We supply welding equipment to builders of fenced robot cells, who bolt the arm into cells of their own and sell them to steel fabricators.
We need a floor-mounted six-axis arm for CO2/MAG welding, 200 a year.

1. Reach 1.43 m from the slewing axis to the centre of the wrist. Slew at least 300°, and turn the torch at least 360° about its own axis.
2. Carry 6 kg at the tool flange, its centre up to 50 mm beyond the face and 50 mm off the axis, and 10 kg of equipment on the upper arm.
3. Turn at 180°/s or more in the three main axes, 380°/s in forearm roll and wrist bend, and 560°/s at the torch.
4. Bring the wire's tip back to the same place within ±0.1 mm.
5. Our customers' fixtures are tight: forearm and wrist may be no wider than 250 mm, leads included.
6. Weld with 350 A at 60 % duty. Carry and feed 1.0 mm wire from a 15 kg spool, 272 mm across, 100 mm wide, bore 52.5 mm. Welding voltage must not reach the arm's structure.
7. Stand on four M16 anchors on a 290 mm square. All supplies unplug at the base.
8. Run from our cabinet: three-phase 220 V, at most 3.9 kW of motors, 24 V for brakes, 5 V for encoders.
9. IP54, among welding dust and spatter.
10. Keep its zero through a 30-day shutdown without power.
11. A run into an end of travel at full speed may cost a small part, never a main piece.
12. At most 220 kg with a full spool, and liftable by crane.
13. Cost to us: aim at €9,000, with feeder and torch.

The designer's answer:

**1. What each axis has to hold**

The links are 150 mm (shoulder offset), 600 mm (lower arm), 205 mm (elbow rise) and 650 mm (forearm). Stretched out, the wrist centre stands at 150 + 600 + √(650² + 205²) = 1,432 mm.

I estimate the moving masses at 17 kg for the lower arm, 31 kg for the elbow with its 10 kg load, 13.6 kg for the forearm and 2.7 kg for the wrist. They are to be weighed.

- J2: 9.81 × (17 × 0.30 + 31 × 0.65 + 13.6 × 1.04 + 2.7 × 1.28 + 6 × 1.44) = 505 N m. The motor gives 8 × 101 = 808 N m before losses; the reducer allows 600.
- J3: 9.81 × (31 × 0.05 + 13.6 × 0.44 + 2.7 × 0.68 + 6 × 0.84) = 141 N m, against 205 rated.
- J5: 6 × 9.81 × 0.168 = 9.9 N m, and about 1.6 for the wrist itself, against 15.
- J6: 6 × 9.81 × 0.05 = 2.9 N m, against 7.6.
- J4 sees the same 11.5 N m as J5 when the wrist is bent. It is rated at 70, because its bore and not its torque sets its size.
- J1 lifts nothing. About 66 kg m² brought to 210°/s (3.67 rad/s) in 0.4 s takes 66 × 3.67 / 0.4 = 606 N m, against a peak of 950, which leaves room for the motor's own inertia.

**2. The torch cable goes through the forearm**

The torch cable is 24 mm thick and should bend no tighter than three diameters, 72 mm. Looped beside a forearm only 120 mm wide, it would stand 60 + 72 = 132 mm from the centre, and 125 is allowed. Laid over the top, it would wind round the forearm as that rolls.

So J4 is a hollow strain wave unit with a 56 mm bore and its own crossed roller bearing. A liner with a 50.8 mm bore turns with the forearm and keeps the cables off the fast drive tube. The cable then runs under an arch, between the wrist's ears (45 mm apart) and through the 38 mm bore of the tool flange.

**3. The wrist motors stay at the forearm's root**

A motor on the J5 axis is simpler, but the reducer's input already ends 101 mm from the centre, and a 120 mm motor would reach 221. Both wrist motors therefore lie across the forearm and drive by belts. Over the belt covers the fork is 226 mm wide.

J5 has a 24/33 belt and a 50:1 strain wave unit. J6 needs little torque, so a 20/64 belt, bought 15/30 bevel gears and an 18/82 spur pair (29:1) do without a third strain wave unit. That choice is made for cost, as are the identical motors and motor plates.

**4. J6's tooth play would show at the wire**

The nozzle stands about 74 mm off the J6 axis. The spur pair's 0.08 mm of play at a 32.8 mm radius becomes 0.08 × 74 / 32.8 = 0.18 mm there, which alone would use up nearly all of the ±0.1. So the large gear is split and sprung with about 2 N m against both flanks of the pinion. Shims set the bevels to 0.02 mm of play.

**5. Cables up the middle of J1**

A motor on the J1 axis would block the centre. A cable loop outside a 330 mm turret would have to pay out π × 330 × 340/360 = 979 mm. I put the motor 90 mm behind the axis, with a 30-tooth pinion on a 90-tooth hollow gear ahead of a hollow cycloidal reducer. Power, encoder and welding cables and the gas hose (12, 9, 16 and 8 mm) pass through a fixed sleeve, lined to a 37 mm bore. Torsion-grade cable takes 360° a metre, so 170° needs 0.47 m between clamps; it gets 0.5 m or more.

**6. Plain joints at shoulder and elbow**

J2 and J3 each have a motor and a cycloidal reducer on the axis. A parallel link could move the J3 motor down to the turret, but that motor loads J2 by only 3.4 × 9.81 × 0.6 = 20 N m, which doesn't pay for the link and its bearings.

Six M12 bolts hold the lower arm. At 110 N m each clamps with about 46 kN, and friction holds 46 × 0.12 × 290 mm = 1,600 N m, against a peak of 1,500. Should a third of that grip be missing, the 10 mm dowel, 45 mm off the axis, takes 430 / 0.045 = 9.6 kN. That is 80 MPa over its 12 mm in the aluminium, which yields at about 165.

**7. Iron below, aluminium above**

The base is cast iron and the turret ductile iron: cheap, stiff, and not lifted by any axis. Lower arm, elbow, forearm and wrist are A356 aluminium; iron has 2.6 times the density, and J2 would have to lift it. The lower arm is a closed tube with 7 mm walls. Its core narrows toward both open mouths, where the side walls alone carry the twist.

**8. Ends of travel**

At full stretch and speed J1 carries ½ × 66 × 3.67² = 444 J. Its stop is a soft steel pin, 20 mm thick, in a urethane tyre. It stands in a slot and is meant to bend there, at an estimated 31 kN, before the castings suffer. J3's lower end has a 16 mm pin of the same kind, and J2 has urethane buffers on both sides. The castings' stress at all these stops is still to be calculated, with the energy of the motors' rotors added.

**9. Live wire on an earthed arm**

Feeder, wire and torch are live while welding. A 12.7 mm phenolic plate lies under the feeder. Its screws to the bracket and to the feeder use separate holes, and each ends at least 2.7 mm short of the plate's other side. The torch sits on a 16 mm phenolic adapter, whose earthed screw heads lie 5 mm deep, under insulating caps. The spool and the coupling of the wire conduit are plastic.

The feeder stands on the elbow, close to the torch. With 100 N at 123 mm from its pad, the 84 × 6.35 mm bracket sees 12,300 / 564 = 22 MPa.

**Making, at 200 a year**

- Main castings: resin sand with cores, which gives closed hollow shapes without the price of dies. They need draft, and pads that draw from the sand. Seats, faces and threads are milled.
- Lids, plates and brackets: laser-cut sheet, folded at most once.
- Shafts, sleeves and flanges: turned. Gears: hobbed and case-hardened.
- Junction cover: sintered PA12, since a mould wouldn't pay.
- Bought: motors with brakes and absolute encoders, reducers, bearings, seals, belts, bevel gears, connectors, feeder, torch.

**Assembly and service**

1. Base with stop, clips and battery card.
2. J1 reducer and centre gear into the turret; turret onto the base; lined sleeve up from below; J1 motor.
3. J2 drive, lower arm, then the elbow with its J3 and J4 drives.
4. Forearm with J4 ring and liner; wrist housing, J5 unit, J6 gears, tool flange.
5. Wrist motors, slid out to tighten their belts; covers.
6. Elbow and turret covers; feeder, spool, torch; grease, zeroing, test weld. Harness, hose and welding cable are laid along the way, as their clips are fitted.

Two M12 threads on the shoulder take eyebolts. The two multipole connectors differ in size and can't be swapped.

**Check against the brief**

The stronger gear spring (4) and the missing end stops (11) are not yet drawn in the model below, and both hold up its release.

1. Reach 1,432 mm, slew 340°, torch 410°: met.
2. Loads: met with the estimated masses.
3. Speeds 210, 200, 230, 430, 430 and 630°/s: met. The margins are thin: the motors of J1 and J2 then run at 3,420 and 3,370 of 3,500 rpm, and J4's at 5,730 of 6,000.
4. Repeatability: missed with the full 6 kg at 50 mm off the J6 axis, otherwise to be tested. Above 2 N m at J6 the split gear's spring yields and tooth play returns; that load does it. The spring must therefore hold more than the load's 2.9 N m and the torque of the twisted torch cable together; that torque is to be measured, and the spring's form, its room in the gear and the added tooth load and friction are to be worked out.
5. Width 226 mm: met. Behind this zone, conduit, welding cable and hose loop openly over J3.
6. Spool and wire size: met. Welding: the torch is rated at 350 A and the welding socket at 400 A; the 60 % duty and the insulation are to be tested. The torch cable's life under J5's bending and J4 and J6 twist is also to be tested.
7. Four 18 mm holes on a 290 mm square take the M16 anchors; power, signals, welding current and gas all unplug at the base: met.
8. Motors 0.85 + 1.68 + 0.75 + 0.4 + 2 × 0.1 = 3.88 kW, of 3.9 allowed: met; the welding source feeds the wire feeder's motor. The 200 V motors suit drives on three-phase 220 V, the brakes take 24 V and the encoders 5 V: met.
9. IP54, and the open cables and hose under spatter: to be tested.
10. Zero: one cell should last about six months switched off; to be tested.
11. End stops: missed in part. J3's upper end and J4 to J6 have only the controller's limits. J3's upper end, J4 and J5 must get bending pins like J1's; their sizes, and what room they take in the slim forearm and wrist, are to be worked out. J6 can do without: its 410° are more than a full turn, so past them the torch strikes nothing new and only twists its cable, with the 18 N m at most to which the amplifier holds J6 for its gears' sake. A cable so twisted must be renewed before the next weld, since its sheath keeps the welding voltage off the arm. The pins and buffers are to be tested.
12. Mass: estimated at 185 to 195 kg; to be weighed. Lifting by crane on the two eyebolts: to be tested.
13. Cost: not costed; prices of castings, machining and bought units must be summed against the €9,000 before release. Sand castings, cut sheet, shared wrist motors and the geared J6 serve it.

The elbow's corner bosses and the lower arm's hub ring have no chills; the first castings are to be sectioned there.

design.py (build123d, millimetres) builds the pieces and their assembly, and ends with product, the parts list, where each made piece names the folder of its shop programs. Its other words: bodies: what moves as one, the first standing still; joins: how the copies of a body hold; joints: a tree, each at 0 in the pose drawn; couples: gears, screws, belts and cables; cables: drawn only; order: each copy with the way it comes from, and how far; show: about six seconds of the product at work; stands: false if it is held, hung or bolted down; mounted: what a wall, door or bench holds; yearly: how many are made in a year; spec: the ratings, loads, sizes and flows of such a product; drives: what moves each axis; tools: tool points with their payload. Part 1 of 7:

FILE: design.py
"""Six-axis through-arm CO2/MAG welding robot: 1.43 m reach, 6 kg at the flange.

The arm points along -x. Base and turret are drawn in the product's frame, the lower arm about the
shoulder, the elbow housing about the elbow, forearm and wrist about the wrist centre.
A pair of sizes across an axis reads (x, y) across Z, (x, z) across Y and (y, z) across X.
"""
import math
from collections import namedtuple
from functools import cache

from build123d import *


# ---------------------------------------------------------------- axes
SHOULDER_X, SHOULDER_Z = -150, 430
LOWER_ARM, ELBOW_RISE, FOREARM, FLANGE_DROP = 600, 205, 650, 110
ELBOW_Z = SHOULDER_Z + LOWER_ARM
WRIST_X, WRIST_Z = SHOULDER_X - FOREARM, ELBOW_Z + ELBOW_RISE
J2_AT, J4_AT, CENTRE = (SHOULDER_X, SHOULDER_Z), (0, ELBOW_RISE), (0, 0)
FLOOR, SHOULDER = Location(), Pos(SHOULDER_X, 0, SHOULDER_Z)
ELBOW, WRIST = Pos(SHOULDER_X, 0, ELBOW_Z), Pos(WRIST_X, 0, WRIST_Z)

# ---------------------------------------------------------------- shop sizes
STOCK, WALL, LIGHT_WALL, LEAD_IN = 3, 8, 7, 0.5  # machining stock, cast walls, chamfer at seats
COVER_SHEET, PANEL_SHEET, PLATE, BRACKET_PLATE, HEAVY_PLATE = 2.28, 3.04, 4.76, 6.35, 7.94
PILOT_PLAY, RUN_PLAY, BOND, GRIP = 0.04, 0.1, 0.02, 0.02  # BOND: an H7 seat with retaining compound; GRIP: an m5 seat
LARGE_PILOT, LARGE_PILOT_PLAY, SEAL_GRIP = 100, 0.08, 0.2  # large pilots have more play; rubber-cased seals are larger than their seats
PITCH = {3: 0.5, 4: 0.7, 5: 0.8, 6: 1, 8: 1.25, 10: 1.5, 12: 1.75}
CLEARANCE = {3: 3.4, 4: 4.5, 5: 5.5, 6: 6.6, 8: 9, 10: 11, 12: 13.5}
CAP_HEAD = {3: (5.5, 2.5), 4: (7, 3), 5: (8.5, 4), 6: (10, 5), 8: (13, 6), 10: (16, 8), 12: (18, 10)}  # ISO 4762: head, key
BUTTON_HEAD = {3: (5.7, 1.65, 2), 4: (7.6, 2.2, 2.5), 5: (9.5, 2.75, 3), 6: (10.5, 3.3, 4)}  # ISO 7380: head, height, key
FIXTURE_HOLE, PORT, PORT_PITCH = 6.6, 10, 1  # holes that hold a casting on the machine; grease ports M10 x 1
O_RAMP, TICK = (2.5, 30), (2, 0.8)  # lead-in for an O-ring: length, degrees; a milled zero tick: width, corner


def circle_of(diameter, count, start=0, about=CENTRE):
    angles = [math.radians(start + 360 * k / count) for k in range(count)]
    return [(about[0] + diameter / 2 * math.cos(a), about[1] + diameter / 2 * math.sin(a)) for a in angles]


def grid_of(us, vs, about=CENTRE):
    return [(about[0] + u, about[1] + v) for u in us for v in vs]


def both(size):
    return -size, size


# ---------------------------------------------------------------- bought drives
Servo = namedtuple("Servo", "frame corner length flange pilot spigot circle screw shaft shaft_length key key_length cap cap_length end_thread")
J1_MOTOR = Servo(130, 165, 126, 14, 110, 3, 145, 8, 22, 36, 6, 22, 90, 20, 6)  # sunk under the turret's lid
J2_MOTOR = Servo(130, 165, 172, 12, 110, 5, 145, 8, 22, 40, 6, 25, 92, 36, 6)
J3_MOTOR = Servo(80, 104, 152, 8, 70, 3, 90, 6, 19, 35, 6, 22, 72, 28, 5)
J4_MOTOR = Servo(60, 80, 172, 8, 50, 3, 70, 5, 14, 30, 5, 18, 56, 26, 0)
WRIST_MOTOR = Servo(40, 55, 120, 6, 30, 2.5, 46, 4, 8, 25, 3, 14, 38, 22, 0)
J2_SOCKETS = ((28, 68, 45), (20, 152, 16))  # power, encoder: thread, place behind the flange, height
SHAFT_COLLAR, UNIT_GAP, DRAW_BOLT, PLUG_RISE, PLUG_REACH, LEAD_PLUG = 3, 0.05, 45, 30, 46, (20, 16, 12)

# Cycloidal reducers with their own angular contact bearings; z = 0 is the face of the flange that seats
Cycloid = namedtuple("Cycloid", "flange thick pilot back output face circle count screw rows row_screw bore dowel dowel_radius")
J2_GEAR = Cycloid(183, 16, 150, 30, 124, 37, 168, 12, 8, grid_of(both(42), (-30, 0, 30)), 12, 38, (10, 24), 45)
J3_GEAR = Cycloid(133, 14, 110, 24, 94, 38, 122, 12, 6, grid_of(both(30), (-21, 0, 21)), 10, 32, (8, 20), 34)
J1_SEAT, J1_FLANGE_Z, J1_CASE_Z, J1_CARRIER_TOP, J1_INPUT_TOP = 46, (70, 88), (52, 100), 104, 112
J1_FLANGE_D, J1_PILOT, J1_CARRIER_D, J1_INPUT_D, J1_INPUT_FLANGE, J1_BORE = 222, 182, 140, 58, 84, 47
J1_CASE_BOLTS, J1_CARRIER_BOLTS, J1_GEAR_SCREWS = circle_of(208, 8, 22.5), circle_of(118, 9), circle_of(72, 6)
J1_MODULE, J1_PINION_TEETH, J1_GEAR_TEETH, J1_BACKLASH = 1.5, 30, 90, 0.08
J1_MOTOR_AT = (J1_MODULE * (J1_PINION_TEETH + J1_GEAR_TEETH) / 2, 0)
J1_GEAR_Z, J1_BEARING_Z, J1_PINION_Z, J1_MOTOR_Z = (110, 124), 125, (109, 125, 140), 146
J1_GEAR_SHOULDER, J1_GEAR_SINK, J1_PINION_HUB, PINION_WASHER = 60, 6, 34, 32
SLEEVE_D, SLEEVE_BORE, SLEEVE_FLANGE, SLEEVE_Z, SLEEVE_SCREWS = 45, 40, 70, (28, 32, 148), circle_of(60, 4, 45)
SLEEVE_LINER_BORE, SLEEVE_LINER_COLLAR, SLEEVE_LINER_GRIP = 37, (44, 5), 0.08  # acetal, between the twisting cables and the steel
# Strain wave units with their own crossed roller bearings
Wave = namedtuple("Wave", "flange flange_z body body_z output face circle count screw out_circle out_screw")
J4_GEAR = Wave(148, (0, 10), 124, (-32, 18), 116, 21, 136, 8, 5, 80, 6)
J5_GEAR = Wave(86, (-7, 0), 70, (-12, 30), 38, 34, 78, 8, 4, 27, 5)
J4_BORE, J4_INPUT_D, J4_INPUT_END, J4_INPUT_SCREWS = 56, 88, -41, circle_of(81, 6)
# The dowel is pressed through the J4 ring and stands out equally on both sides, into the forearm and into an F7 hole of the unit's output, where it slides
J4_DOWEL, J4_DOWEL_DEPTH, J4_DOWEL_PROUD, J4_DOWEL_PLAY, J4_DOWEL_RADIUS = (8, 30), 8, 7.5, 0.02, J4_GEAR.out_circle / 2
J5_INPUT_D, J5_INPUT_END = 10, -33
J1_RATIO, J2_RATIO, J3_RATIO, WAVE_RATIO = 32.54, 101, 107.66, 50

# Bearings and seals: bore, outside, width
BEARING_6811, BEARING_6814, BEARING_6812, BEARING_6900, BEARING_698 = (55, 72, 9), (70, 90, 10), (60, 78, 10), (10, 22, 6), (8, 19, 6)
J6_BEARING, SLEEVE_SEAL, FLANGE_SEAL, CABLE_SEAL = (60, 90, 13), (45, 62, 7), (70, 82, 6), (45, 55, 5)
O_CORD, O_GROOVE_DEPTH, O_GROOVE_WIDTH, O_STRETCH = 2, 1.5, 2.7, 1.015  # squeezed by a quarter, and stretched where it lies round a pilot
CARRIER_O_RING, OUTPUT_O_RING = 100, 7  # face seals inside the bolts: bore at J1; over the centre hole at J2 and J3
V_RING = (5, 5.5, 7)  # V-55 A: section, body, fitted width
# The reducers locate the inputs of J1 and J4, so their thin bearings' outer rings slide against wave springs: bore, outside, sheet
J1_WAVE_SPRING, J4_WAVE_SPRING, WAVE_COUNT, WAVE_ROOM, WAVE_NIP, WAVE_FREE, BALL_RISE = (64, 71.5, 0.5), (81, 89.5, 0.6), 4, 1.5, 0.2, 3.5, 1.2

# Belts, HTD 3M: teeth of belt, motor pulley and driven pulley, width
Belt = namedtuple("Belt", "teeth small large width")
J4_BELT, J5_BELT, J6_BELT = Belt(148, 50, 80, 11), Belt(200, 24, 33, 6), Belt(247, 20, 64, 6)
BELT_PITCH, BELT_LAND, BELT_BACK, BELT_TOOTH, PULLEY_FLANGE, PULLEY_HUB, PULLEY_PLAY = 3, 0.38, 0.8, 1.1, 1.2, 7, 1.6


def pitch_radius(teeth):
    return teeth * BELT_PITCH / (2 * math.pi)


def span_of(belt):
    """Distance of the pulleys' axes at which the belt is taut."""
    step, rest = pitch_radius(belt.large - belt.small), BELT_PITCH * (belt.teeth - (belt.small + belt.large) / 2)
    return (rest + math.sqrt(rest ** 2 - 8 * step ** 2)) / 4


# ---------------------------------------------------------------- base
DRUM_D, DRUM_TOP, BASE_FLOOR, BASE_BOSS, BASE_CLEAR = (327, 321), 134, (33, 47), 152, 354
FLOOR_RIBS, FLOOR_RIB = 8, 10  # they tie the reducer's seat to the drum, under the floor and over it
FLOOR_RIB_OUTLINE = [(74, 30), (80, 30), (88, 16), (154, 8), (154, 118), (140, 118), (134, 88), (121, 80), (117, 57), (96, 48), (74, 48)]
OUTLET_BOSS, OUTLET_Z, OUTLET_RISER = (-170, -150, -11, 11), 39, (-45, 0)  # J1's grease leaves at the reducer's foot
OUTLET_WAY, OUTLET_STEP, OUTLET_BEAD = (9, 6), -90, 18  # by a stepped hole in a bead along the floor
FOOT, FOOT_THICK, LUG_WIDTH, LUG_RIB, ANCHOR_SEAT = 344, 20, 96, (38, 10, 64), 24  # rib: place, thickness, height
ANCHORS, ANCHOR_HOLE, ANCHOR_BOSS = grid_of(both(145), both(145)), 18, 34  # M16 anchor bolts
BOX_HALF, BOX_FRONT, BOX_STEP, BOX_BACK, BOX_TOP, BOX_LOW = 80, 125, 268, 285, 140, 112
BOX_HATCH, BOX_LID, BOX_LID_SCREWS = (217, 259, -56, 56), (211, 267, -77, 77), grid_of((219, 258), both(68))
BOX_WINDOW, PANEL, PANEL_SCREWS = (-64, 64, 14, 98), (-77, 77, 3, 109), grid_of(both(70.5), (12, 56, 100))
# Bulkhead housings of sizes 10 B and 6 B, so that neither takes the other's hood; the levers of the lower swing over its ends, that of the upper upward
Socket = namedtuple("Socket", "at length cut screws")
MOTOR_SOCKET, ENCODER_SOCKET = SOCKETS = Socket((-18, 33), 93, 60, 83), Socket((-25, 79), 80, 48, 70)
SOCKET_WIDTH, SOCKET_HEIGHT, SOCKET_CUT, SOCKET_ROWS = 43, 29, 35, 32
WELD_SOCKET_AT, GAS_SOCKET_AT, WELD_THREAD, GAS_THREAD = (46, 79), (53, 30), 24, 12
J1_STOP_AT, BASE_FIXTURE, BASE_EARTH, BASE_EARTH_Z = (194, 0), circle_of(250, 4, 45), (234, -44), 12
WEEP_HOLE, WEEP_Z = 6, 49.5  # what splashes in under the turret's disc runs out of the drum at both sides
# The stops of J1 and J3 are soft steel pins in urethane tyres, and hold their motors' peak torque. Each stands in a slot, on whose floor it bends when it is struck at speed:
# at about 31 kN and 19 kN, which the castings bear, for 440 J and 80 J. A bent pin is renewed. Pin: diameter, length; slot: both sizes, depth
Stop = namedtuple("Stop", "pin slot relief")
J1_STOP, J3_STOP = Stop((20, 65), (22, 56), 16), Stop((16, 55), (28, 18), 10)
STOP_D, STOP_HEIGHT, STOP_BOSS, STOP_FLOOR, TYRE_GRIP = 32, 14, 40, 8, 0.6
LUG_PALM, LUG_LENGTH, LUG_TUBE = (8.5, 1.7), 20, (4.8, 3.1, 7)  # earth lug 4 mm2, M5: palm; tube, its bore and length
EARTH_BOSS, EARTH_FACE, EARTH_WASHER = 13, 16, (5.3, 10, 0.6)  # each lug lies on a bare, milled boss, under a serrated washer
# Rubber-lined P-clips: bundle, screw and end of the leg, width, thread; a harness clip holds both harnesses at each end of J1's twist
Clip = namedtuple("Clip", "d screw end width thread", defaults=(12, 5))
HOSE_CLIP, LEAD_CLIP, WELD_CLIP, HARNESS_CLIP, CONDUIT_CLIP = Clip(8, 11.5, 17.5), Clip(12, 13.5, 19.5), Clip(16, 15.5, 21.5), Clip(22, 19, 25), Clip(28, 23, 30.5, 15, 6)
CLIP_BAND, CLIP_LEG, CABLE_GRIP = 2.3, 1.6, 0.6  # clips, liners and the grommet close this much under what they hold
BASE_CLIP_AT, BASE_WELD_CLIP_AT, BASE_CLIP_Z, BASE_CLIP_PAD = (132, -16), (132, 20), 30, (18, 88)
CARD_AT, CARD_SIZE, CARD_THICK, CARD_DROP = (238, 0), (40, 104), 1.6, 8
CARD_SCREWS, CELL_AT, CELL_EYELETS = grid_of(both(15.5), both(47.5)), (0, 6), [(6, 23.24), (-6, -23.24)]  # eyelets of an AA holder

# ---------------------------------------------------------------- turret
DISC_D, DISC_Z, SKIRT_D, PINION_BULGE, GEAR_ROOM, PINION_ROOM = 330, (137, 170), 228, 72, 150, 54
TURRET_FLOOR, RING_D, RING_TOP, PANEL_Z, PANELS = (127, 145), (302, 294), 232, (182, 220), ((228, 26), (260, 38))  # panels: from, through degrees
WELL, WELL_Z, WELL_FOOT, WELL_HATCH = (-6, 205, -85, 94), (157, 278), (0, 166, -76, 76), (8, 186, -77, 77)
TURRET_LID, TURRET_LID_SCREWS = (5, 204, -84, 93), grid_of((195,), both(42)) + [(15, -75), (15, 83)]
GLANDS, GLAND_PITCH, J1_PORT = ((20, 12, (-24, -104)), (16, 8, (-58, -104))), 1.5, (17, 60)  # glands: thread, cable, place
J1_MOTOR_PAD = (134, 25)  # the face that is cleared for the J1 motor: size, corner
BARREL_D, BARREL_Y, J2_SEAT_Y, J2_BACK = 204, (-15, 60), 38, 7
UPRIGHT_SIDE = 58
UPRIGHT = [(168, -138, 10, -80), (340, -203, -2, -26), (420, -228, -22, -12), (470, -205, -62, -12)]  # z, front, rear, near side
UPRIGHT_WALL, FAR_WINDOW, NEAR_WINDOW, REAR_WINDOW = 10, (-98, -16, 198, 266), (-70, -20, 158, 200), (-34, 32, 140, 266)  # its walls run down to the floor; the cables pass by windows
LIFTING_ANGLES, LIFTING_Y, LIFTING_PAD = both(30), 20, (32, 3)  # two M12 threads on the barrel take eyebolts
FRONT_POCKET, FRONT_POCKET_FLOOR = [(-44, 190, 4), (44, 318, 5), (-16, 318, 5)], (-112, -166)
CABLE_BOX = [(-120, 232, 6), (-55, 169, 0), (82, 169, 0), (100, 208, 6), (60, 286, 4), (-104, 286, 4), (-120, 272, 6)]
CABLE_BOX_Y, CABLE_WINDOW = (94, 158), [(-100, 236, 8), (-48, 186, 8), (66, 186, 8), (78, 208, 8), (46, 272, 8), (-100, 272, 8)]
CABLE_COVER_SCREWS = [(-110, 236), (-50, 178), (74, 178), (58, 270)]
CABLE_COVER_TOP, HOSE_AT, TURRET_CLAMP_AT, WELD_EXIT, WELD_EXIT_CORNER = 293, (-76, 128), (-69, 256), (116, 172, 210, 234), 11
CABLE_COVER_LIP, GROMMET_HOLE, WELD_EXIT_ANGLE = (-106, 56, 56), 44, 45  # lip: from x, to x, depth
WELD_NOTCH = [(50, 208, 0), (82, 208, 6), (82, 226, 6), (62, 265, 0), (50, 265, 0)]
GROMMET_SEAT, GROMMET_FOOT = 42, 280  # the grommet sits in the casting; the lip has an open slot, so the cover comes off without the cables
CONDUIT_AT, GAS_HOSE_AT, EARTH_WIRE_AT = [(HOSE_AT[0] + x, HOSE_AT[1] + y) for x, y in ((-5, 0), (14.5, 0), (9, 12))]  # each has its own hole in the grommet
J1_DOG, J1_DOG_Z, RIM_HOLE_AT = [(-150, -26, 0), (-150, 26, 0), (-204, 9, 5), (-204, -9, 5)], (142, 164), (0, 153)
SPOOL_PAD, SPOOL_PAD_Y, SPOOL_BOLTS = (6, 84, 228, 274), -100, grid_of((20, 70), (245, 264))
# J2 ends on two urethane buffers, which stand on cast lugs and take the arm squarely: x, z, lean; diameter, height, stud
J2_BUFFERS, BUFFER_Y, BUFFER, BUFFER_LUG = ((-128, 282, -53), (-28, 290, 0)), 80, (40, 20, 15), (42, 46)
TURRET_FIXTURE = grid_of((178,), both(40))
TURRET_BLOCK, ELBOW_BLOCK, BLOCK_EAR, BLOCK_SCREW = (40, 60, 28), (28, 32, 24), 4, 6  # harness connector blocks; a screw stands this far beyond each end
# The turret's block and clip stand on a rib just behind the cable cover, and its plugs look toward the front; the welding cable passes behind the rib
TURRET_JUNCTION_AT, TURRET_JUNCTION_Y, TURRET_CLIP_AT = (26, 229), 120, (-26, 207)
JUNCTION_RIB, JUNCTION_RIB_Y = [(-36, 170, 0), (36, 170, 0), (36, 284, 0), (16, 284, 0), (16, 233, 6), (-36, 233, 6)], 110
TURRET_EARTH, TURRET_EARTH_Y, CONDUIT_CLIP_Z = (62, 200), 136, 262  # in the cable box

# ---------------------------------------------------------------- lower arm
HUB_D, HUB_Y, CUP_D, CUP_FLOOR, J2_BOLT_SEAT, MOUTH_AT = 200, (62, 120), 176, 97, 85, (8, -8)
EYE_D, EYE_Y, EYE_RECESS, EYE_FLOOR, J3_BOLT_SEAT = 130, (52, 100), 96, 95, 83
MOUTH_NOTCH, NOTCH_R, EYE_STEP = (74, 200, -50, 105), 15, (38, 1.5)  # the notch clears the conduit when the arm leans back
J2_WASHER, J3_WASHER, STRIKER_RIB, ARM_EARTH = (13, 24, 2.5), (10.5, 18, 1.6), (114, 130, 100), (0, 66)  # the rib backs the walls where they meet the buffers
ARM_ROWS = [  # height, front, rear, inner face, shoulder, ridge, ridge's front, ridge's rear
    (-12, -95, 96, 65, 108, 163, -25, 62), (70, -73, 110, 65, 112, 162, -10, 76), (170, -48, 121, 63, 102, 160, -6, 90),
    (320, -33, 122, 59, 93, 154, -4, 95), (450, -32, 109, 56, 91, 146, -11, 89), (548, -43, 86, 54, 96, 140, -26, 73)]
# The core narrows toward both mouths, where the tube is open and its side walls alone carry the arm's twist
ARM_CORE = [(-38, 0), (80, 0), (80, 70), (90, 130), (125, 230), (125, 420), (72, 530), (72, 560), (-16, 560), (-16, 520), (-38, 440)]
ARM_EDGE, ARM_CLAMPS, ARM_CLAMP_PAD = 9, [(40, 112, 165), (24, 533, 145)], (66, 20)  # clamps: x, z, y of the pad
J3_STOP_AT, J3_STOP_Y, ARM_JOINT = (9, 467), 58, 80  # joint: where the halves of the sand meet
CONDUIT_SEAT_Y, CONDUIT_SADDLE_NUT = 133, (8.5, 5)  # the upper saddle's screws also hold the conduit, by a second saddle inside the mouth

# ---------------------------------------------------------------- elbow
ELBOW_DISC, WEB_Y, ELBOW_RING, J3_MOTOR_Y, J3_SEAT_Y, ELBOW_FACE = 180, (-38, 15), 156, -40, 24, 50
FEEDER_PAD_Z, FEEDER_BOLTS = 92, grid_of((16, 46), (-26, 2))
WEB = [(-66, -61, 0), (0, 0, 0), (62, 40, 0), (62, FEEDER_PAD_Z + STOCK, 4), (-24, FEEDER_PAD_Z + STOCK, 8), (-24, 128, 10), (-52, 170, 0), (-143, 170, 0), (-143, 38, 0)]
WEB_POCKET, WEB_POCKET_Y = [(-140, 22, 0), (-96, -36, 0), (-84, -26, 5), (-84, 26, 5), (-128, 26, 3)], (-27, 4)
LOW_BOX, LOW_BOX_SIDE = [(-185, 104, 5), (-143, 37, 5), (-56, 37, 5), (-56, 146, 5), (-185, 146, 5)], -95
HIGH_BOX, HIGH_BOX_Y = [(-185, 104, 5), (-160, 84, 5), (-126, 84, 5), (-70, 220, 8), (-75, 274, 5), (-185, 277, 5)], (-30, 93)
ELBOW_COVER_SCREWS, HOSE_ELBOW_AT, HOSE_THREAD = [(-178, 110), (-131, 92), (-78, 220), (-82, 267), (-178, 270), (-178, 190)], (-135, 173), 32
NOSE_X, NOSE_D, J4_SEAT_X, NECK_D, NECK_BORE = -214, 166, -196, 104, 80
CASE_X, CASE_END, J4_BEARING_X, J4_BELT_X = (-42, -2), (80, 100), -44, -22.5
J4_MOTOR_AT = (-span_of(J4_BELT), ELBOW_RISE)
J4_LID_EARS, LID_EAR_D = grid_of((34,), both(40), J4_AT), 12
J4_LID_SCREWS = grid_of((-156, -62), both(44.5), J4_AT) + J4_LID_EARS
J4_PLATE, J4_PLATE_SCREWS, WRIST_PLATE, WRIST_PLATE_SCREWS = (62, 96), grid_of(both(16), both(39)), (46, 70), grid_of(both(9), both(28))
SLOT_SLACK, SLOT_TAUT = 7, 2  # a motor slides in until its belt passes the pulley's flange, and out to tighten it
SIGHT_HOLE, SIGHT_HOLE_AT, WEB_HOLE_AT = 18, (-20, ELBOW_RISE), (-58, 67)
JUNCTION_BOX, JUNCTION_BOX_HEIGHT, JUNCTION_BOX_WALL = (-146, -60, 46, 112), 36, 3
JUNCTION_BOX_SCREWS, JUNCTION_WINDOW, ELBOW_JUNCTION_AT = grid_of((-139, -67), (53, 105)), (-113, -93, 67, 91), (-103, 79)
JUNCTION_NOTCH, JUNCTION_SCREW_SEAT, JUNCTION_POST = (26, 22), 6, 13
# A split rubber seal is squeezed into each notch and grips its leads; lead: diameter, place across, height
LEAD_SQUEEZE, MOTOR_LEADS, REAR_LEADS = 0.8, ((8, 7, 13), (6, -7, 13)), ((6, 6, 15.5), (6, -6, 15.5), (6, -6, 6), (4, 6, 6))
# The lower arm never sweeps past the back of the high box, so welding cable and gas hose cross its plane there, in clips on a pad
DRESS_PAD, DRESS_PAD_X, WELD_CLIP_AT, HOSE_CLIP_AT = (-4, 90, 214, 273), -66, (82, 270), (82, 236)
# A clip under a cast rib holds the arm harness off the J4 tube: the harness's middle, its slope; the rib's ends, width and thickness
HARNESS_HOLD, HARNESS_SLOPE, HARNESS_RIB = (-135, 46, 148), 60, (-45, 22, 18, 10)
J3_DOG, J3_DOG_Y, ELBOW_EARTH, ELBOW_EARTH_Y = (-141, -125, 2, 92), 53, (-128, 79), LOW_BOX_SIDE - 1.5
J4_RING_D, J4_RING_X, J4_SPIGOT, J4_TUBE_FLANGE, J4_TUBE_END = 156, (-215, -229), 100, (94, 7), -32
J4_TUBE_D, J4_PULLEY_SCREWS, PILOT_DEPTH = 73, circle_of(63, 6), 2
LINER_D, LINER_WALL, LINER_END, LINER_EDGE = 53.975, 1.6, 7, 0.8  # leaves a clear bore of 50
LINER_SEAT, LINER_SEATS, LINER_BREAK, LINER_LIP = 53.5, (8, 14), 0.3, 2  # turned at its rear for a bush and at its front for the J4 ring
LINER_BUSH, LINER_BUSH_SCREWS, J4_RING_SCREWS, J4_RING_FLAT = (82, 6), circle_of(70, 3, 90), circle_of(128, 2, 90), 77

# ---------------------------------------------------------------- forearm
FORK_GAP, FORK_SIDE, FORK_END_D, FORK_FLOOR, BRIDGE_X, RIM, FORK_DRAFT = 61, 92, 120, 67, 200, 8, 1
ROOT_X, ROOT_D, ROOT_WALL, ROOT_ROOM, BULKHEAD_X = FOREARM + J4_RING_X[1], 144, 14, 94, 366
SIDE_OUTLINE = [(0, 0, 0), (30, -42, 0), (240, 10, 60), (384, 12, 5), (382, 86, 10), (354, 108, 14), (255, 111, 400), (182, 97, 300), (15, 52, 0)]
KEEL_ROWS = [  # place, half width, bottom, top, widest line, fullness above and below it
    (406, 69, -69, 69, 0, 2, 2), (378, 77, -65, 84, 12, 2.6, 2), (342, 84, -55, 92, 22, 4, 2.1), (298, 86, -40, 95, 28, 4, 2.4),
    (245, 86, -28, 95, 28, 4, 3), (185, 86, -22, 86, 20, 4, 3.6), (115, 86, -28, 66, 2, 4, 4), (44, 85, -39, 48, -12, 4, 4)]
CHANNEL, CHANNEL_TOP, MOTOR_ROOM, MOTOR_WINDOW = [(368, -47, 32), (368, 47, 32), (190, 56, 0), (190, -56, 0)], 21, (208, BULKHEAD_X - LIGHT_WALL, 28, 99), (222, 330, 36, 80)
LEDGE, LEDGE_Y, WRIST_MOTOR_Z, WRIST_BELT_Y = (220, 332, 21, 95), 76, 58, 95
J5_MOTOR_AT, J6_MOTOR_AT = [(math.sqrt(span_of(belt) ** 2 - WRIST_MOTOR_Z ** 2), WRIST_MOTOR_Z) for belt in (J5_BELT, J6_BELT)]
J5_SEAT_Y, J5_BOSS, SUPPORT_Y, FORK_GROOVE = 68, (88, 39), -70, (94, 102, 1.5)  # a groove is cast round the support bearing: both diameters, depth
# The support bearing's housing has no pilot: it finds the J5 unit's axis before it is screwed down, and the outer ring floats in it
SUPPORT_HOUSING, SUPPORT_FLOAT, SUPPORT_SCREWS = (97, 12), 0.3, circle_of(88, 6, 30)
COVER_HEIGHT, COVER_WALL, COVER_EDGE, COVER_SCREW_SEAT, COVER_RIM, COVER_DRAFT, COVER_BOSS = 21, 4.5, 10, 6, 11, 3, 10
COVER_SCREWS = [(-48, 28), (-48, -28), (22, -51), (8, 55), (150, -7.5), (160, 86.5), (300, 15.5), (300, 105), (379, 17), (377.5, 79)]
J4_BOLTS = circle_of(J4_GEAR.out_circle, 6)
DRIVER_HOLES, DRIVER_HOLE_D, WRIST_LEAD_D, WRIST_PLUG = [spot for spot in J4_BOLTS if spot[1] > CHANNEL_TOP], 11, 6, 10
LEAD_WINDOW, LEAD_HOLES = (-28, 28, 29, 47), grid_of(both(18), (37,))  # the wrist motors' plugs pass the bulkhead here

# ---------------------------------------------------------------- wrist
WRIST_D, WRIST_BODY_Z, EAR_D, EAR_NECK, EAR_INSIDE, J5_EAR, J6_EAR = 112, (-88, -52), 68, 25, (23, -22), 36, -56
BEVEL_ROOM, TRUNNION_SCREWS, TRUNNION_END = 40, circle_of(50, 4, 45), -83
# Shims set both lapped bevel gears, for 0.02 of play: one under the trunnion, which is ground to fit, and one on each side of the wheel's bearing, over a circlip
BEVEL_SHIM, BEVEL_SHIM_SHEET, BEVEL_BACKLASH, WHEEL_SHIM, WHEEL_CLIP = 1, 1.21, 0.01, (13, 19, 0.5), (20, 1, 1.1)  # circlip: groove, thickness, groove's width
BEVEL_MODULE, BEVEL_TEETH, BEVEL_FACE = 1, (15, 30), 5.5  # 1080 MPa on the flanks at J6's peak
J6_MODULE, J6_PINION_TEETH, J6_GEAR_TEETH, J6_BACKLASH = 0.8, 18, 82, 0.04
J6_SHAFT_AT = (0, -J6_MODULE * (J6_PINION_TEETH + J6_GEAR_TEETH) / 2)
J6_BEARING_TOP, J6_GEAR_Z, J6_ROOM, J6_ROOM_TOP, J6_BORE, J6_NECK_TOP, J6_SHOULDER = -82, (-81, -74), 74, -67, 38, -59, 63
# The J6 gear is split: a C spring on two pins turns the loose half against the fast one with about 2 N m, so that both flanks of the pinion touch
SPLIT_GEAR_Z, SPRING_ROOM, SPRING_PIN, SPRING_EYES = (-74, -69.8), (60.6, 1.9), (2, 4, 0.4), grid_of(both(8), (-26,))
# A set screw from the shaft's end locks the halves, wound up by three teeth, while they go into mesh; it is then backed out
WIND_UP, LOCK_AT, LOCK_SCREW, LOCK_THREAD, LOCK_HOLE = 3 * 360 / J6_GEAR_TEETH, [(0, -26)], 16, 11, 3.1
Circlip = namedtuple("Circlip", "seat thick back lug gap")
GEAR_CLIP, GEAR_SPRING, CLIP_GROOVE = Circlip(42.5, 1.75, 4.7, 6.7, 5.6), Circlip(46.4, 1.75, 5, 6.7, 10.7), (-69.75, -67.9)  # DIN 471: 45, and 48 spread by 6
J6_PORTS, J6_PORT_X, J6_RING_NIP = [(0, -74)], 55.5, 0.3  # grease in and out; the ring stands off the housing and the tool flange off the gear shaft, so that they clamp the bearing's rings
J6_SHAFT_BEARINGS, J6_PINION_Z, J6_SHAFT_TOP, BEVEL_BORE, BEVEL_PIN_AT = (-30, -68), (-80.5, -70), -7, (7, 8), (-57, -13.5)
CROSS_BEARINGS, CROSS_SHAFT_Y, CROSS_FILLET, SPACER_D = (-60, -77), (-53.5, -100), 0.8, 11
BEVEL_PINS = ((2, 12, 0.4), (2.5, 16, 0.5))  # ISO 8752 spring pins of pinion and wheel: diameter, length, wall
CROSS_KEY, CROSS_KEY_Y, CROSS_KEY_DEPTH = (3, 12), -90.5, 1.8  # DIN 6885 A
J6_RING_BOTTOM, J6_RING_SEAT, J6_RING_SCREWS, J6_RING_NOTCH = -108, -98, circle_of(101, 8, 22.5), 9
FLANGE_SCREWS, TOOL_SCREWS, TOOL_DOWEL, DOWEL = circle_of(49, 6), circle_of(60, 6, 30), circle_of(60, 1, 15), (4, 12)  # hollow tool flange

# ---------------------------------------------------------------- welding equipment
ADAPTER_D, ADAPTER_BORE, ADAPTER_THICK, ADAPTER_RIM, HEAD_SINK, MOUNT_SCREWS = 88, 38, 16, 1.5, 5, circle_of(76, 4, 45)
ADAPTER_SINK, SINK_D, SCREW_CAP, MOUNT_DOWEL = 9, 7.5, 4.5, circle_of(76, 1)  # the earthed screws lie deep, under insulating caps; a dowel clocks the torch
MOUNT_PROFILE = [(16, 3), (18.5, 3), (18.95, 2.5), (18.95, 0), (44, 0), (44, -8), (32, -9), (32, -22), (41, -28), (41, -57), (40.2, -57.5), (41, -58), (41, -70), (39, -70), (39, -77), (26, -79), (25, -96),
                 (22.5, -96), (22.5, -104), (20, -105), (20, -112), (18, -113), (18, -120), (4, -120), (4, -40), (16, -40)]
MOUNT_HEADS, TORCH_CLAMP_Z = circle_of(66, 4), (-104, -135)  # screw heads of the collision sensor's flange, and of the collar's and the nut's clamps
SENSOR_FLATS, SENSOR_PLUG_ANGLE, SENSOR_GLAND_Z = (72, -36), 65, -32  # spanner flats: width across, lower end; the collision switch's plug and its lead's gland
SENSOR_PLUG_AT = circle_of(94, 1, SENSOR_PLUG_ANGLE)
NUT_Z, NECK_D_TORCH, NECK_STRAIGHT, NECK_RADIUS, NECK_ANGLE, NECK_TAIL, NOZZLE_LENGTH = (-120, -146), 19, -170, 70, 30, 52, 78
WIRE_LINE, FEEDER_X, FEEDER_CAN, FEED_ROLLS = (-10, 199), (112, 258), (185, 188, 144), (158, 212)  # can: x, z, diameter
FEEDER_BRACKET, INSULATOR, INSULATOR_THICK = (2, 272, -42, 42), (100, 270, -42, 42), 12.7
INSULATOR_SCREWS, FEEDER_SCREWS, GAS_VALVE_AT = grid_of((140, 230), both(18)), grid_of((108, 262), both(33)), (80, 20)
SPOOL_AT, SPOOL_D, SPOOL_Y, SPOOL_BORE, COIL_D = (150, 437), 272, (-122, -222), 52.5, (180, 250)
SPOOL_BRACKET = [(4, 235, 6), (86, 235, 6), (92, 300, 40), (268, 462, 6), (214, 540, 6), (104, 462, 30), (4, 310, 30)]
GUARD_D, GUARD_SHEET, GUARD_DEPTH, GUARD_ARC = 320, 3, 96, (75, 235)  # arc: from, through degrees
HUB_SCREWS, GUARD_SCREWS, GUIDE_SCREWS = circle_of(70, 4, 45), circle_of(132, 2, 35) + circle_of(132, 2, 60), [(-100, 82), (-92, 44)]
# The guide arm stays inside the circle that the J3 motor sweeps, and its flange reaches out beyond that motor's end
GUIDE_KNEE, GUIDE_TURN, GUIDE_WIDTH, GUIDE_EYE, COUPLING_THREAD = (337, 501), 35, (-20, 26), (-42, 118), 12  # eye: along the bend, out from the plate
GUIDE_ARM = [(-6, 26, 0), (-84, 100, 10), (-116, 98, 8), (-108, 28, 8), (-78, 28, 20), (-26, -20, 20)]
GUIDE_FLANGE = [(18, -20, 0), (150, -88, 6), (150, -40, 6), (18, 26, 0)]  # out from the plate, along the bend
HOSE_D, WELD_CABLE_D, TORCH_CABLE_D, GAS_HOSE_D, CLAMP_SCREWS, CLAMP_STRIP = 28, 16, 24, 8, 22, (16, 1.5)
CABLE_LINER, CLINCH_NUT = (20, 20), (8.7, 2, 6.4, 0.9)  # the rubber in each saddle: outside, length; the cover's nuts: body and shank
FEEDER_FOOT, FEED_PLATE, FEED_ROLL_D, FEEDER_OUTLET, FEEDER_INLET, WELD_STUD, WELD_LUG = 6, (-2, 8), 36, 66, 312, (100, 24, 232), (69, 24, 226.5)
FEEDER_MOTOR_SCREWS, ROLL_AXLE, GUIDE_TUBE = [(140, 160), (230, 160), (185, 231)], 10, (12, 16)  # tube: diameter, length in the frame
TERMINAL_COVER, TERMINAL_DROP = (36, 32), 38  # on the feeder motor's end, below its axis
HUB_FLANGE, HUB_AXLE, HUB_SLEEVE, HUB_NUT, DRIVE_PIN = (90, 9), 20, 50, (96, 14), (44.5, 9)  # takes ISO 544 spools, bore 50.5 to 53
MARK_SIZE, MARK_SHEET, MARK_PAD = (12, 24), 0.91, 18
# Zero marks: link, axis and centre of the joint, place along it, radius of the pad, degrees from the front
MARKS = [("turret", "Y", J2_AT, 52, 104, 28), ("lower arm", "Y", CENTRE, 70, 104, 28), ("elbow", "Y", CENTRE, 42, 80, 8), ("lower arm", "Y", (0, LOWER_ARM), 60, 80, 8),
         ("elbow", "X", J4_AT, -206, 85, 180), ("base", "Z", CENTRE, 126, 167, -19), ("forearm", "Y", CENTRE, 46, 45.5, 90), ("wrist", "Y", CENTRE, 29.5, 45.5, 90)]
J1_MARK, J4_MARK = ("Z", CENTRE, 149, 167, -19), ("X", J4_AT, -222, J4_RING_FLAT, 180)  # a screwed plate on the turret and a block on the J4 ring
ZERO_PLATE, ZERO_PLATE_SCREWS = (20, 56), grid_of((0,), both(21))


# ================================================================ features
def point(axis, along, spot=CENTRE):
    u, v = spot
    return Vector({"X": (along, u, v), "Y": (u, along, v), "Z": (u, v, along)}[axis])


def level(axis, along):
    """The sketch plane across an axis."""
    return {"X": Plane.YZ.offset(along), "Y": Plane.XZ.offset(-along), "Z": Plane.XY.offset(along)}[axis]


def facing(axis, along, spot=CENTRE, sign=1, turn=0):
    """A place whose z points along the axis, or against it."""
    across = (0, 1, 0) if axis == "X" else (1, 0, 0)
    return Plane(point(axis, along, spot), across, point(axis, sign)).location * Rot(0, 0, turn)


def outline(corners):
    """A face from corners (u, v, radius)."""
    edges, ends = [], []
    for before, (u, v, *radius), after in zip(corners[-1:] + corners[:-1], corners, corners[1:] + corners[:1]):
        corner = Vector(u, v)
        back, on = (Vector(*before[:2]) - corner).normalized(), (Vector(*after[:2]) - corner).normalized()
        if radius and radius[0]:
            half = math.acos(back.dot(on)) / 2
            reach, bulge = radius[0] / math.tan(half), radius[0] / math.sin(half) - radius[0]
            ends.append((corner + back * reach, corner + on * reach))
            edges.append([Edge.make_three_point_arc(ends[-1][0], corner + (back + on).normalized() * bulge, ends[-1][1])])
        else:
            ends.append((corner, corner))
            edges.append([])
    lines = [Edge.make_line(a[1], b[0]) for a, b in zip(ends, ends[1:] + ends[:1])]
    face = Face(Wire([edge for arc, line in zip(edges, lines) for edge in (*arc, line)]))
    return face if face.normal_at().Z > 0 else -face


def corners_of(u0, u1, v0, v1, radius=0, grow=0):
    return [(u0 - grow, v0 - grow, radius), (u1 + grow, v0 - grow, radius), (u1 + grow, v1 + grow, radius), (u0 - grow, v1 + grow, radius)]


def centred(size, about=CENTRE):
    return about[0] - size[0] / 2, about[0] + size[0] / 2, about[1] - size[1] / 2, about[1] + size[1] / 2


def inset(corners, by, radius=4):
    """The corners of a convex outline, moved in."""
    moved = []
    for before, here, after in zip(corners[-1:] + corners[:-1], corners, corners[1:] + corners[:1]):
        corner = Vector(*here[:2])
        back, on = (Vector(*before[:2]) - corner).normalized(), (Vector(*after[:2]) - corner).normalized()
        inner = corner + (back + on).normalized() * by / math.sin(math.acos(back.dot(on)) / 2)
        moved.append((inner.X, inner.Y, radius))
    return moved


def extruded(axis, start, end, shape, edge=0):
    """A prism between two levels; edge rounds the rim at its end."""
    face = level(axis, start) * (outline(shape) if isinstance(shape, list) else shape.face())
    solid = Solid.extrude(face, point(axis, end - start))
    return solid.fillet(edge, solid.faces().sort_by(Axis((0, 0, 0), point(axis, end - start)))[-1].edges()) if edge else solid


def prism(axis, start, end, shape, mode=Mode.ADD, edge=0):
    add(extruded(axis, start, end, shape, edge), mode=mode)


def cylinder(axis, start, end, d, spot=CENTRE, d_end=None):
    plane = Plane(facing(axis, start, spot, math.copysign(1, end - start)))
    if d_end is None:
        return Solid.make_cylinder(d / 2, abs(end - start), plane)
    return Solid.make_cone(d / 2, d_end / 2, abs(end - start), plane)


def boss(axis, start, end, d, spots=(CENTRE,), d_end=None, mode=Mode.ADD, edge=0):
    """Round bosses between two levels, straight or tapered; edge rounds the rim at their end."""
    solids = [cylinder(axis, start, end, d, spot, d_end) for spot in spots]
    if edge:
        solids = [s.fillet(edge, s.edges().filter_by(GeomType.CIRCLE).sort_by(Axis((0, 0, 0), point(axis, end - start)))[-1:]) for s in solids]
    add(solids, mode=mode)


def hollow(axis, start, end, d, spots=(CENTRE,), d_end=None):
    boss(axis, start, end, d, spots, d_end, Mode.SUBTRACT)


def spin(profile, mode=Mode.ADD):
    """Revolves a profile of (radius, z) about Z."""
    revolve(Plane.XZ * outline(list(profile)), Axis.Z, mode=mode)


def broken(profile, size=LEAD_IN):
    """A turned profile with a chamfer at each corner that has a third entry."""
    points = []
    for before, (r, z, *mark), after in zip(profile[-1:] + profile[:-1], profile, profile[1:] + profile[:1]):
        corner = Vector(r, z)
        ends = [corner + (Vector(*side[:2]) - corner).normalized() * size * mark[0] for side in (before, after)] if mark else [corner]
        points += [(round(end.X, 4), round(end.Y, 4)) for end in ends]
    return points


# What the shop cuts after the first shape is made: from the level "top" along the axis to "floor".
# Kinds: skim and pad (an outline), bore (milled), seat (a fit, with a lead-in), ramp (a seat that an O-ring enters), drill, sink (flat bottom), ream, tap, groove (in a bore of the size "core").
# A slanted hole is given in a place of its own.
Cut = namedtuple("Cut", "name kind axis top floor d spots core pitch place", defaults=((CENTRE,), 0, None, None))


def tapped(name, axis, top, depth, size, spots, pitch=None, place=None):
    return Cut(name, "tap", axis, top, top + depth, size, spots, 0, pitch or PITCH[size], place)


def lead_of(cut):
    """Length and half angle of a seat's lead-in."""
    return O_RAMP if cut.kind == "ramp" else (LEAD_IN, 45)


def stop_depth(stop):
    return stop.pin[1] - STOP_HEIGHT


def stop_seat(name, stop, axis, top, inward, spot):
    """The slot, the pin's hole in its floor, and a smaller one behind it that lets the air out."""
    floor, end = top + inward * stop.relief, top + inward * stop_depth(stop)
    return [Cut(f"{name}, slot", "pad", axis, top, floor, (*centred(stop.slot, spot), stop.pin[0] / 2)), Cut(name, "ream", axis, floor, end, stop.pin[0], [spot]),
            Cut(f"{name}, vent", "drill", axis, end, end + inward * (STOP_FLOOR + 4), FIXTURE_HOLE, [spot])]


def tap_drill(cut):
    """Diameter and full depth of the hole under a thread."""
    return round(cut.d - cut.pitch + 0.01, 1), abs(cut.floor - cut.top) + 2 * cut.pitch


def machine(cuts):
    tools = []
    for cut in cuts:
        inward = math.copysign(1, cut.floor - cut.top)
        if cut.kind in ("skim", "pad"):
            tools.append(extruded(cut.axis, cut.top - inward, cut.floor, corners_of(*cut.d)))
            continue
        r, depth, above = cut.d / 2, abs(cut.floor - cut.top), -0.5 * (cut.kind != "groove")
        if cut.kind == "tap":
            drill, deep = tap_drill(cut)
            profile = [(0, above), (r, above), (r, depth), (drill / 2, depth), (drill / 2, deep), (0, deep + 0.3 * drill)]
        elif cut.kind in ("seat", "ramp"):
            length, angle = lead_of(cut)
            mouth = r + length * math.tan(math.radians(angle))
            profile = [(0, above), (mouth, above), (mouth, 0), (r, length), (r, depth), (0, depth)]
        else:
            profile = [(0, above), (r, above), (r, depth), (0, depth + 0.6 * r * (cut.kind in ("drill", "ream")))]
        tool = Solid.revolve(Plane.XZ * outline(profile), 360, Axis.Z)
        tools += [(cut.place or FLOOR) * facing(cut.axis, cut.top, spot, inward) * tool for spot in cut.spots]
    batches = []
    for tool in tools:  # tools that don't meet are taken away together
        box = tool.bounding_box()
        batch = next((b for b in batches if not any(box.overlaps(other) for _, other in b)), None)
        batches.append([(tool, box)]) if batch is None else batch.append((tool, box))
    for batch in batches:
        add([tool for tool, _ in batch], mode=Mode.SUBTRACT)


def involute(module, teeth, backlash, steps=(0, 0.5, 1)):
    """Radius and half the tooth's angle at steps from the foot of the flank to the tip; and the root radius."""
    pitch = module * teeth / 2
    base, root = pitch * math.cos(math.radians(20)), pitch - 1.25 * module
    roll = lambda r: math.tan(a := math.acos(base / r)) - a
    foot = max(base, root)
    radii = [foot + step * (pitch + module - foot) for step in steps]
    return [(r, (math.pi * module / 2 - backlash) / (2 * pitch) + roll(pitch) - roll(r)) for r in radii], root


def polar(radius, angle):
    return Vector(radius * math.cos(angle), radius * math.sin(angle))


def gear_face(module, teeth, backlash):
    flank, root = involute(module, teeth, backlash)
    edges, step = [], 2 * math.pi / teeth
    for middle in (k * step for k in range(teeth)):
        rise, fall = [polar(r, middle - a) for r, a in flank], [polar(r, middle + a) for r, a in flank[::-1]]
        feet = polar(root, middle - flank[0][1]), polar(root, middle + flank[0][1])
        stems = [Edge.make_line(feet[0], rise[0]), Edge.make_line(fall[-1], feet[1])] if flank[0][0] > root else []
        edges += [*stems[:1], Edge.make_three_point_arc(*rise), Edge.make_three_point_arc(rise[-1], polar(flank[-1][0], middle), fall[0]), Edge.make_three_point_arc(*fall), *stems[1:],
                  Edge.make_three_point_arc(feet[1], polar(root, middle + step / 2), polar(root, middle + step - flank[0][1]))]
    return Face(Wire(edges))

# A sheet piece with one square bend: it lies flat for x < start, and the flange rises toward +z.
Fold = namedtuple("Fold", "start y0 y1 thick radius k")


def allowance(fold):
    return math.pi / 2 * (fold.radius + fold.k * fold.thick)


def folded(blank, fold):
    sheet, hinge = Solid.extrude(blank.face(), (0, 0, fold.thick)), Axis((fold.start, 0, fold.thick + fold.radius), (0, -1, 0))
    flange = Pos(-allowance(fold), 0, 0) * sheet.split(Plane.YZ.offset(fold.start + allowance(fold)), Keep.TOP)
    bend = Solid.revolve(level("X", fold.start) * outline(corners_of(fold.y0, fold.y1, 0, fold.thick)), 90, hinge)
    add([sheet.split(Plane.YZ.offset(fold.start), Keep.BOTTOM), bend, flange.rotate(hinge, 90)])


def mark_place(axis, centre, along, radius, angle):
    """Where a zero mark lies: z points away from the joint's axis, x along it."""
    way = (-math.cos(math.radians(angle)), math.sin(math.radians(angle)))
    return Plane(point(axis, along, centre) + point(axis, 0, way) * radius, point(axis, 1), point(axis, 0, way)).location


def mark_pad(mark, to=None):
    """to: the level along the axis that the pad runs on to, so that it draws from the sand."""
    (start, end, *sides), reach = centred(MARK_SIZE), 0 if to is None else to - mark[3]
    return mark_place(*mark[1:]) * extruded("Z", -MARK_PAD, 0, corners_of(min(start, reach), max(end, reach), *sides, 2, 0.5))


def mark_pads(link, to=None):
    add([mark_pad(mark, to) for mark in MARKS if mark[0] == link])


def earth_seat(axis, face, outward, spot):
    return Cut("bare face for the earth lug", "sink", axis, face + outward * STOCK, face, EARTH_FACE, [spot])


def casting(skin, room, cuts):
    with BuildPart() as piece:
        add(skin)
        add(room, mode=Mode.SUBTRACT)
        machine(cuts)
    return piece.part


# ================================================================ base
BASE_SEAT_RIM, BASE_CLIP_SCREWS = J1_SEAT + 3, [(BASE_CLIP_AT[0], BASE_CLIP_AT[1] - HARNESS_CLIP.screw), (BASE_WELD_CLIP_AT[0], BASE_WELD_CLIP_AT[1] + WELD_CLIP.screw)]
BASE_CUTS = [
    Cut("fixture holes", "drill", "Z", BASE_FLOOR[1], BASE_FLOOR[0] - 1, FIXTURE_HOLE, BASE_FIXTURE),
    Cut("foot", "skim", "Z", -STOCK, 0, (-FOOT / 2 - 5, BOX_BACK + 5, -FOOT / 2 - 5, FOOT / 2 + 5)),
    Cut("seat of the bolt heads", "bore", "Z", SLEEVE_Z[1] - STOCK, SLEEVE_Z[1], BASE_BOSS + 6, core=SLEEVE_D - 8),
    Cut("O-ring of the cable sleeve", "bore", "Z", SLEEVE_Z[1], SLEEVE_Z[1] + O_GROOVE_DEPTH, SLEEVE_D + 2 * O_GROOVE_WIDTH, core=SLEEVE_D - 8),
    Cut("seat of the cable sleeve", "seat", "Z", SLEEVE_Z[1] + O_GROOVE_DEPTH, BASE_SEAT_RIM + STOCK + 1, SLEEVE_D, core=SLEEVE_D - 8),
    Cut("J1 carrier bolts", "drill", "Z", SLEEVE_Z[1], BASE_SEAT_RIM + STOCK + 1, CLEARANCE[10], J1_CARRIER_BOLTS),
    tapped("sleeve screws", "Z", SLEEVE_Z[1], 8, 5, SLEEVE_SCREWS),
    tapped("earth screw", "Z", 0, BASE_EARTH_Z + STOCK + 2, 5, [BASE_EARTH]),
    tapped("cable clips", "Z", BASE_CLIP_Z, 10, 5, BASE_CLIP_SCREWS),
    Cut("top of the box", "pad", "Z", BOX_TOP + STOCK, BOX_TOP, (BOX_FRONT - 8, BOX_STEP + 8, -BOX_HALF - 8, BOX_HALF + 8, 10)),
    Cut("rim of the drum", "bore", "Z", BOX_TOP, DRUM_TOP, BASE_CLEAR, core=DRUM_D[1] - 2 * WALL - 4),
    Cut("rim of the J1 seat", "bore", "Z", BASE_SEAT_RIM + STOCK, BASE_SEAT_RIM, BASE_BOSS + 12, core=SLEEVE_D),
    Cut("J1 seat", "seat", "Z", BASE_SEAT_RIM, J1_SEAT, J1_CARRIER_D, core=SLEEVE_D),
    Cut("anchor seats", "sink", "Z", ANCHOR_SEAT + STOCK, ANCHOR_SEAT, ANCHOR_BOSS + 4, ANCHORS),
    Cut("anchor holes", "drill", "Z", ANCHOR_SEAT, -1, ANCHOR_HOLE, ANCHORS),
    tapped("lid screws", "Z", BOX_TOP, -10, 5, BOX_LID_SCREWS),
    earth_seat("Z", BASE_EARTH_Z, 1, BASE_EARTH),
    *stop_seat("J1 stop", J1_STOP, "Z", BOX_TOP, -1, J1_STOP_AT),
    *[Cut("weep hole", "drill", "Y", side * DRUM_D[0] / 2, side * (DRUM_D[1] / 2 - WALL - 4), WEEP_HOLE, [(0, WEEP_Z)]) for side in both(1)],
    Cut("J1 grease riser", "drill", "Z", J1_SEAT, OUTLET_Z, 6, [OUTLET_RISER]),
    tapped("J1 grease outlet", "X", OUTLET_BOSS[0], 10, PORT, [(0, OUTLET_Z)], PORT_PITCH),
    Cut("J1 grease way", "drill", "X", OUTLET_BOSS[0], OUTLET_STEP, OUTLET_WAY[0], [(0, OUTLET_Z)]),
    Cut("its inner end, with a long drill", "drill", "X", OUTLET_STEP, OUTLET_RISER[0], OUTLET_WAY[1], [(0, OUTLET_Z)]),
    tapped("connector plate screws", "X", BOX_BACK, -9, 5, PANEL_SCREWS)]


def floor_ribs():
    rib = extruded("Y", *both(FLOOR_RIB / 2), FLOOR_RIB_OUTLINE)
    bead = extruded("X", WALL / 2 - DRUM_D[1] / 2, 2 - BASE_BOSS / 2, corners_of(*centred((OUTLET_BEAD + 4, OUTLET_BEAD), (0, OUTLET_Z)), 2))
    return [rib.rotate(Axis.Z, 360 * (k + 0.5) / FLOOR_RIBS) for k in range(FLOOR_RIBS)] + [bead]


@cache
def base_skin():
    with BuildPart() as base:
        with BuildSketch(level("Z", -STOCK)):  # four lugs
            RectangleRounded(FOOT, FOOT, 14)
            with BuildSketch(mode=Mode.INTERSECT):
                Rectangle(2 * FOOT, LUG_WIDTH, rotation=45)
                Rectangle(2 * FOOT, LUG_WIDTH, rotation=-45)
        extrude(amount=FOOT_THICK + STOCK, taper=2)
        boss("Z", -STOCK, DRUM_TOP + STOCK, DRUM_D[0], d_end=DRUM_D[1])
        boss("Z", FOOT_THICK - 1, ANCHOR_SEAT + STOCK, ANCHOR_BOSS + 2, ANCHORS, ANCHOR_BOSS)
        place, thick, height = LUG_RIB
        root = DRUM_D[1] / 2 - WALL - 2
        for side in both(place):  # two ribs on each lug
            rib = Solid.make_loft([(level("Z", z) * outline(corners_of(root, end, side - t / 2, side + t / 2, 2))).outer_wire() for z, end, t in ((FOOT_THICK - 1, 196, thick + 1), (height, root + 8, thick - 2))], True)
            add([rib.rotate(Axis.Z, 45 + 90 * k) for k in range(4)])
        for back, top, half in ((BOX_STEP, BOX_TOP + STOCK, BOX_HALF), (BOX_BACK, BOX_LOW, BOX_HALF + 1)):  # connector box
            add(Solid.make_loft([(level("Z", z) * outline(corners_of(BOX_FRONT, back - lean * (back == BOX_STEP), lean - half, half - lean, 5))).outer_wire() for z, lean in ((-STOCK, -1.5), (top, 1.5))], True))
        prism("Z", -STOCK, OUTLET_Z + 12, corners_of(*OUTLET_BOSS, 3))
        mark_pads("base")
        hollow("Z", BASE_FLOOR[1], BOX_TOP + STOCK, DRUM_D[1] - 2 * WALL - 5, d_end=DRUM_D[1] - 2 * WALL)
        boss("Z", BASE_FLOOR[1], BASE_SEAT_RIM + STOCK, BASE_BOSS + 8, d_end=BASE_BOSS + 6)
        add(floor_ribs())
    return base.part


@cache
def base_room():
    """The cable way: under the floor, through the drum's wall into the box, and out of its two openings."""
    with BuildPart() as room:
        prism("Z", WALL - 1, BOX_LOW - WALL, corners_of(BOX_FRONT, BOX_BACK - 14, WALL - BOX_HALF, BOX_HALF - WALL, 6))
        prism("Z", WALL - 1, BOX_TOP - 16, corners_of(BOX_FRONT, BOX_STEP - WALL - 1, WALL - BOX_HALF, BOX_HALF - WALL, 6))
        hollow("Z", BASE_FLOOR[0], BOX_TOP, DRUM_D[1] + 2)
        prism("Z", BOX_LOW, BOX_TOP + 25, corners_of(*BOX_HATCH, 6))
        prism("X", BOX_STEP - 10, BOX_BACK + 30, corners_of(*BOX_WINDOW, 6))
        boss("Z", -25, BASE_FLOOR[0], DRUM_D[0] - 2 * WALL, d_end=DRUM_D[0] - 2 * WALL - 4)
        hollow("Z", SLEEVE_Z[1] - STOCK, BASE_FLOOR[0], BASE_BOSS)
        add(floor_ribs(), mode=Mode.SUBTRACT)
        prism("Z", BASE_CLIP_Z, BASE_FLOOR[0], corners_of(*centred(BASE_CLIP_PAD, (BASE_CLIP_AT[0], 0)), 5), Mode.SUBTRACT)
        prism("Z", BOX_TOP - stop_depth(J1_STOP) - STOP_FLOOR, BOX_TOP, corners_of(BOX_FRONT, J1_STOP_AT[0] + STOP_BOSS / 2, *both(J1_STOP.slot[1] / 2 + 5), 10), Mode.SUBTRACT)
        hollow("Z", 0, BASE_EARTH_Z + STOCK, EARTH_BOSS, [BASE_EARTH])
        boss("Z", 0, BASE_SEAT_RIM + 20, SLEEVE_D - 8)
    return room.part
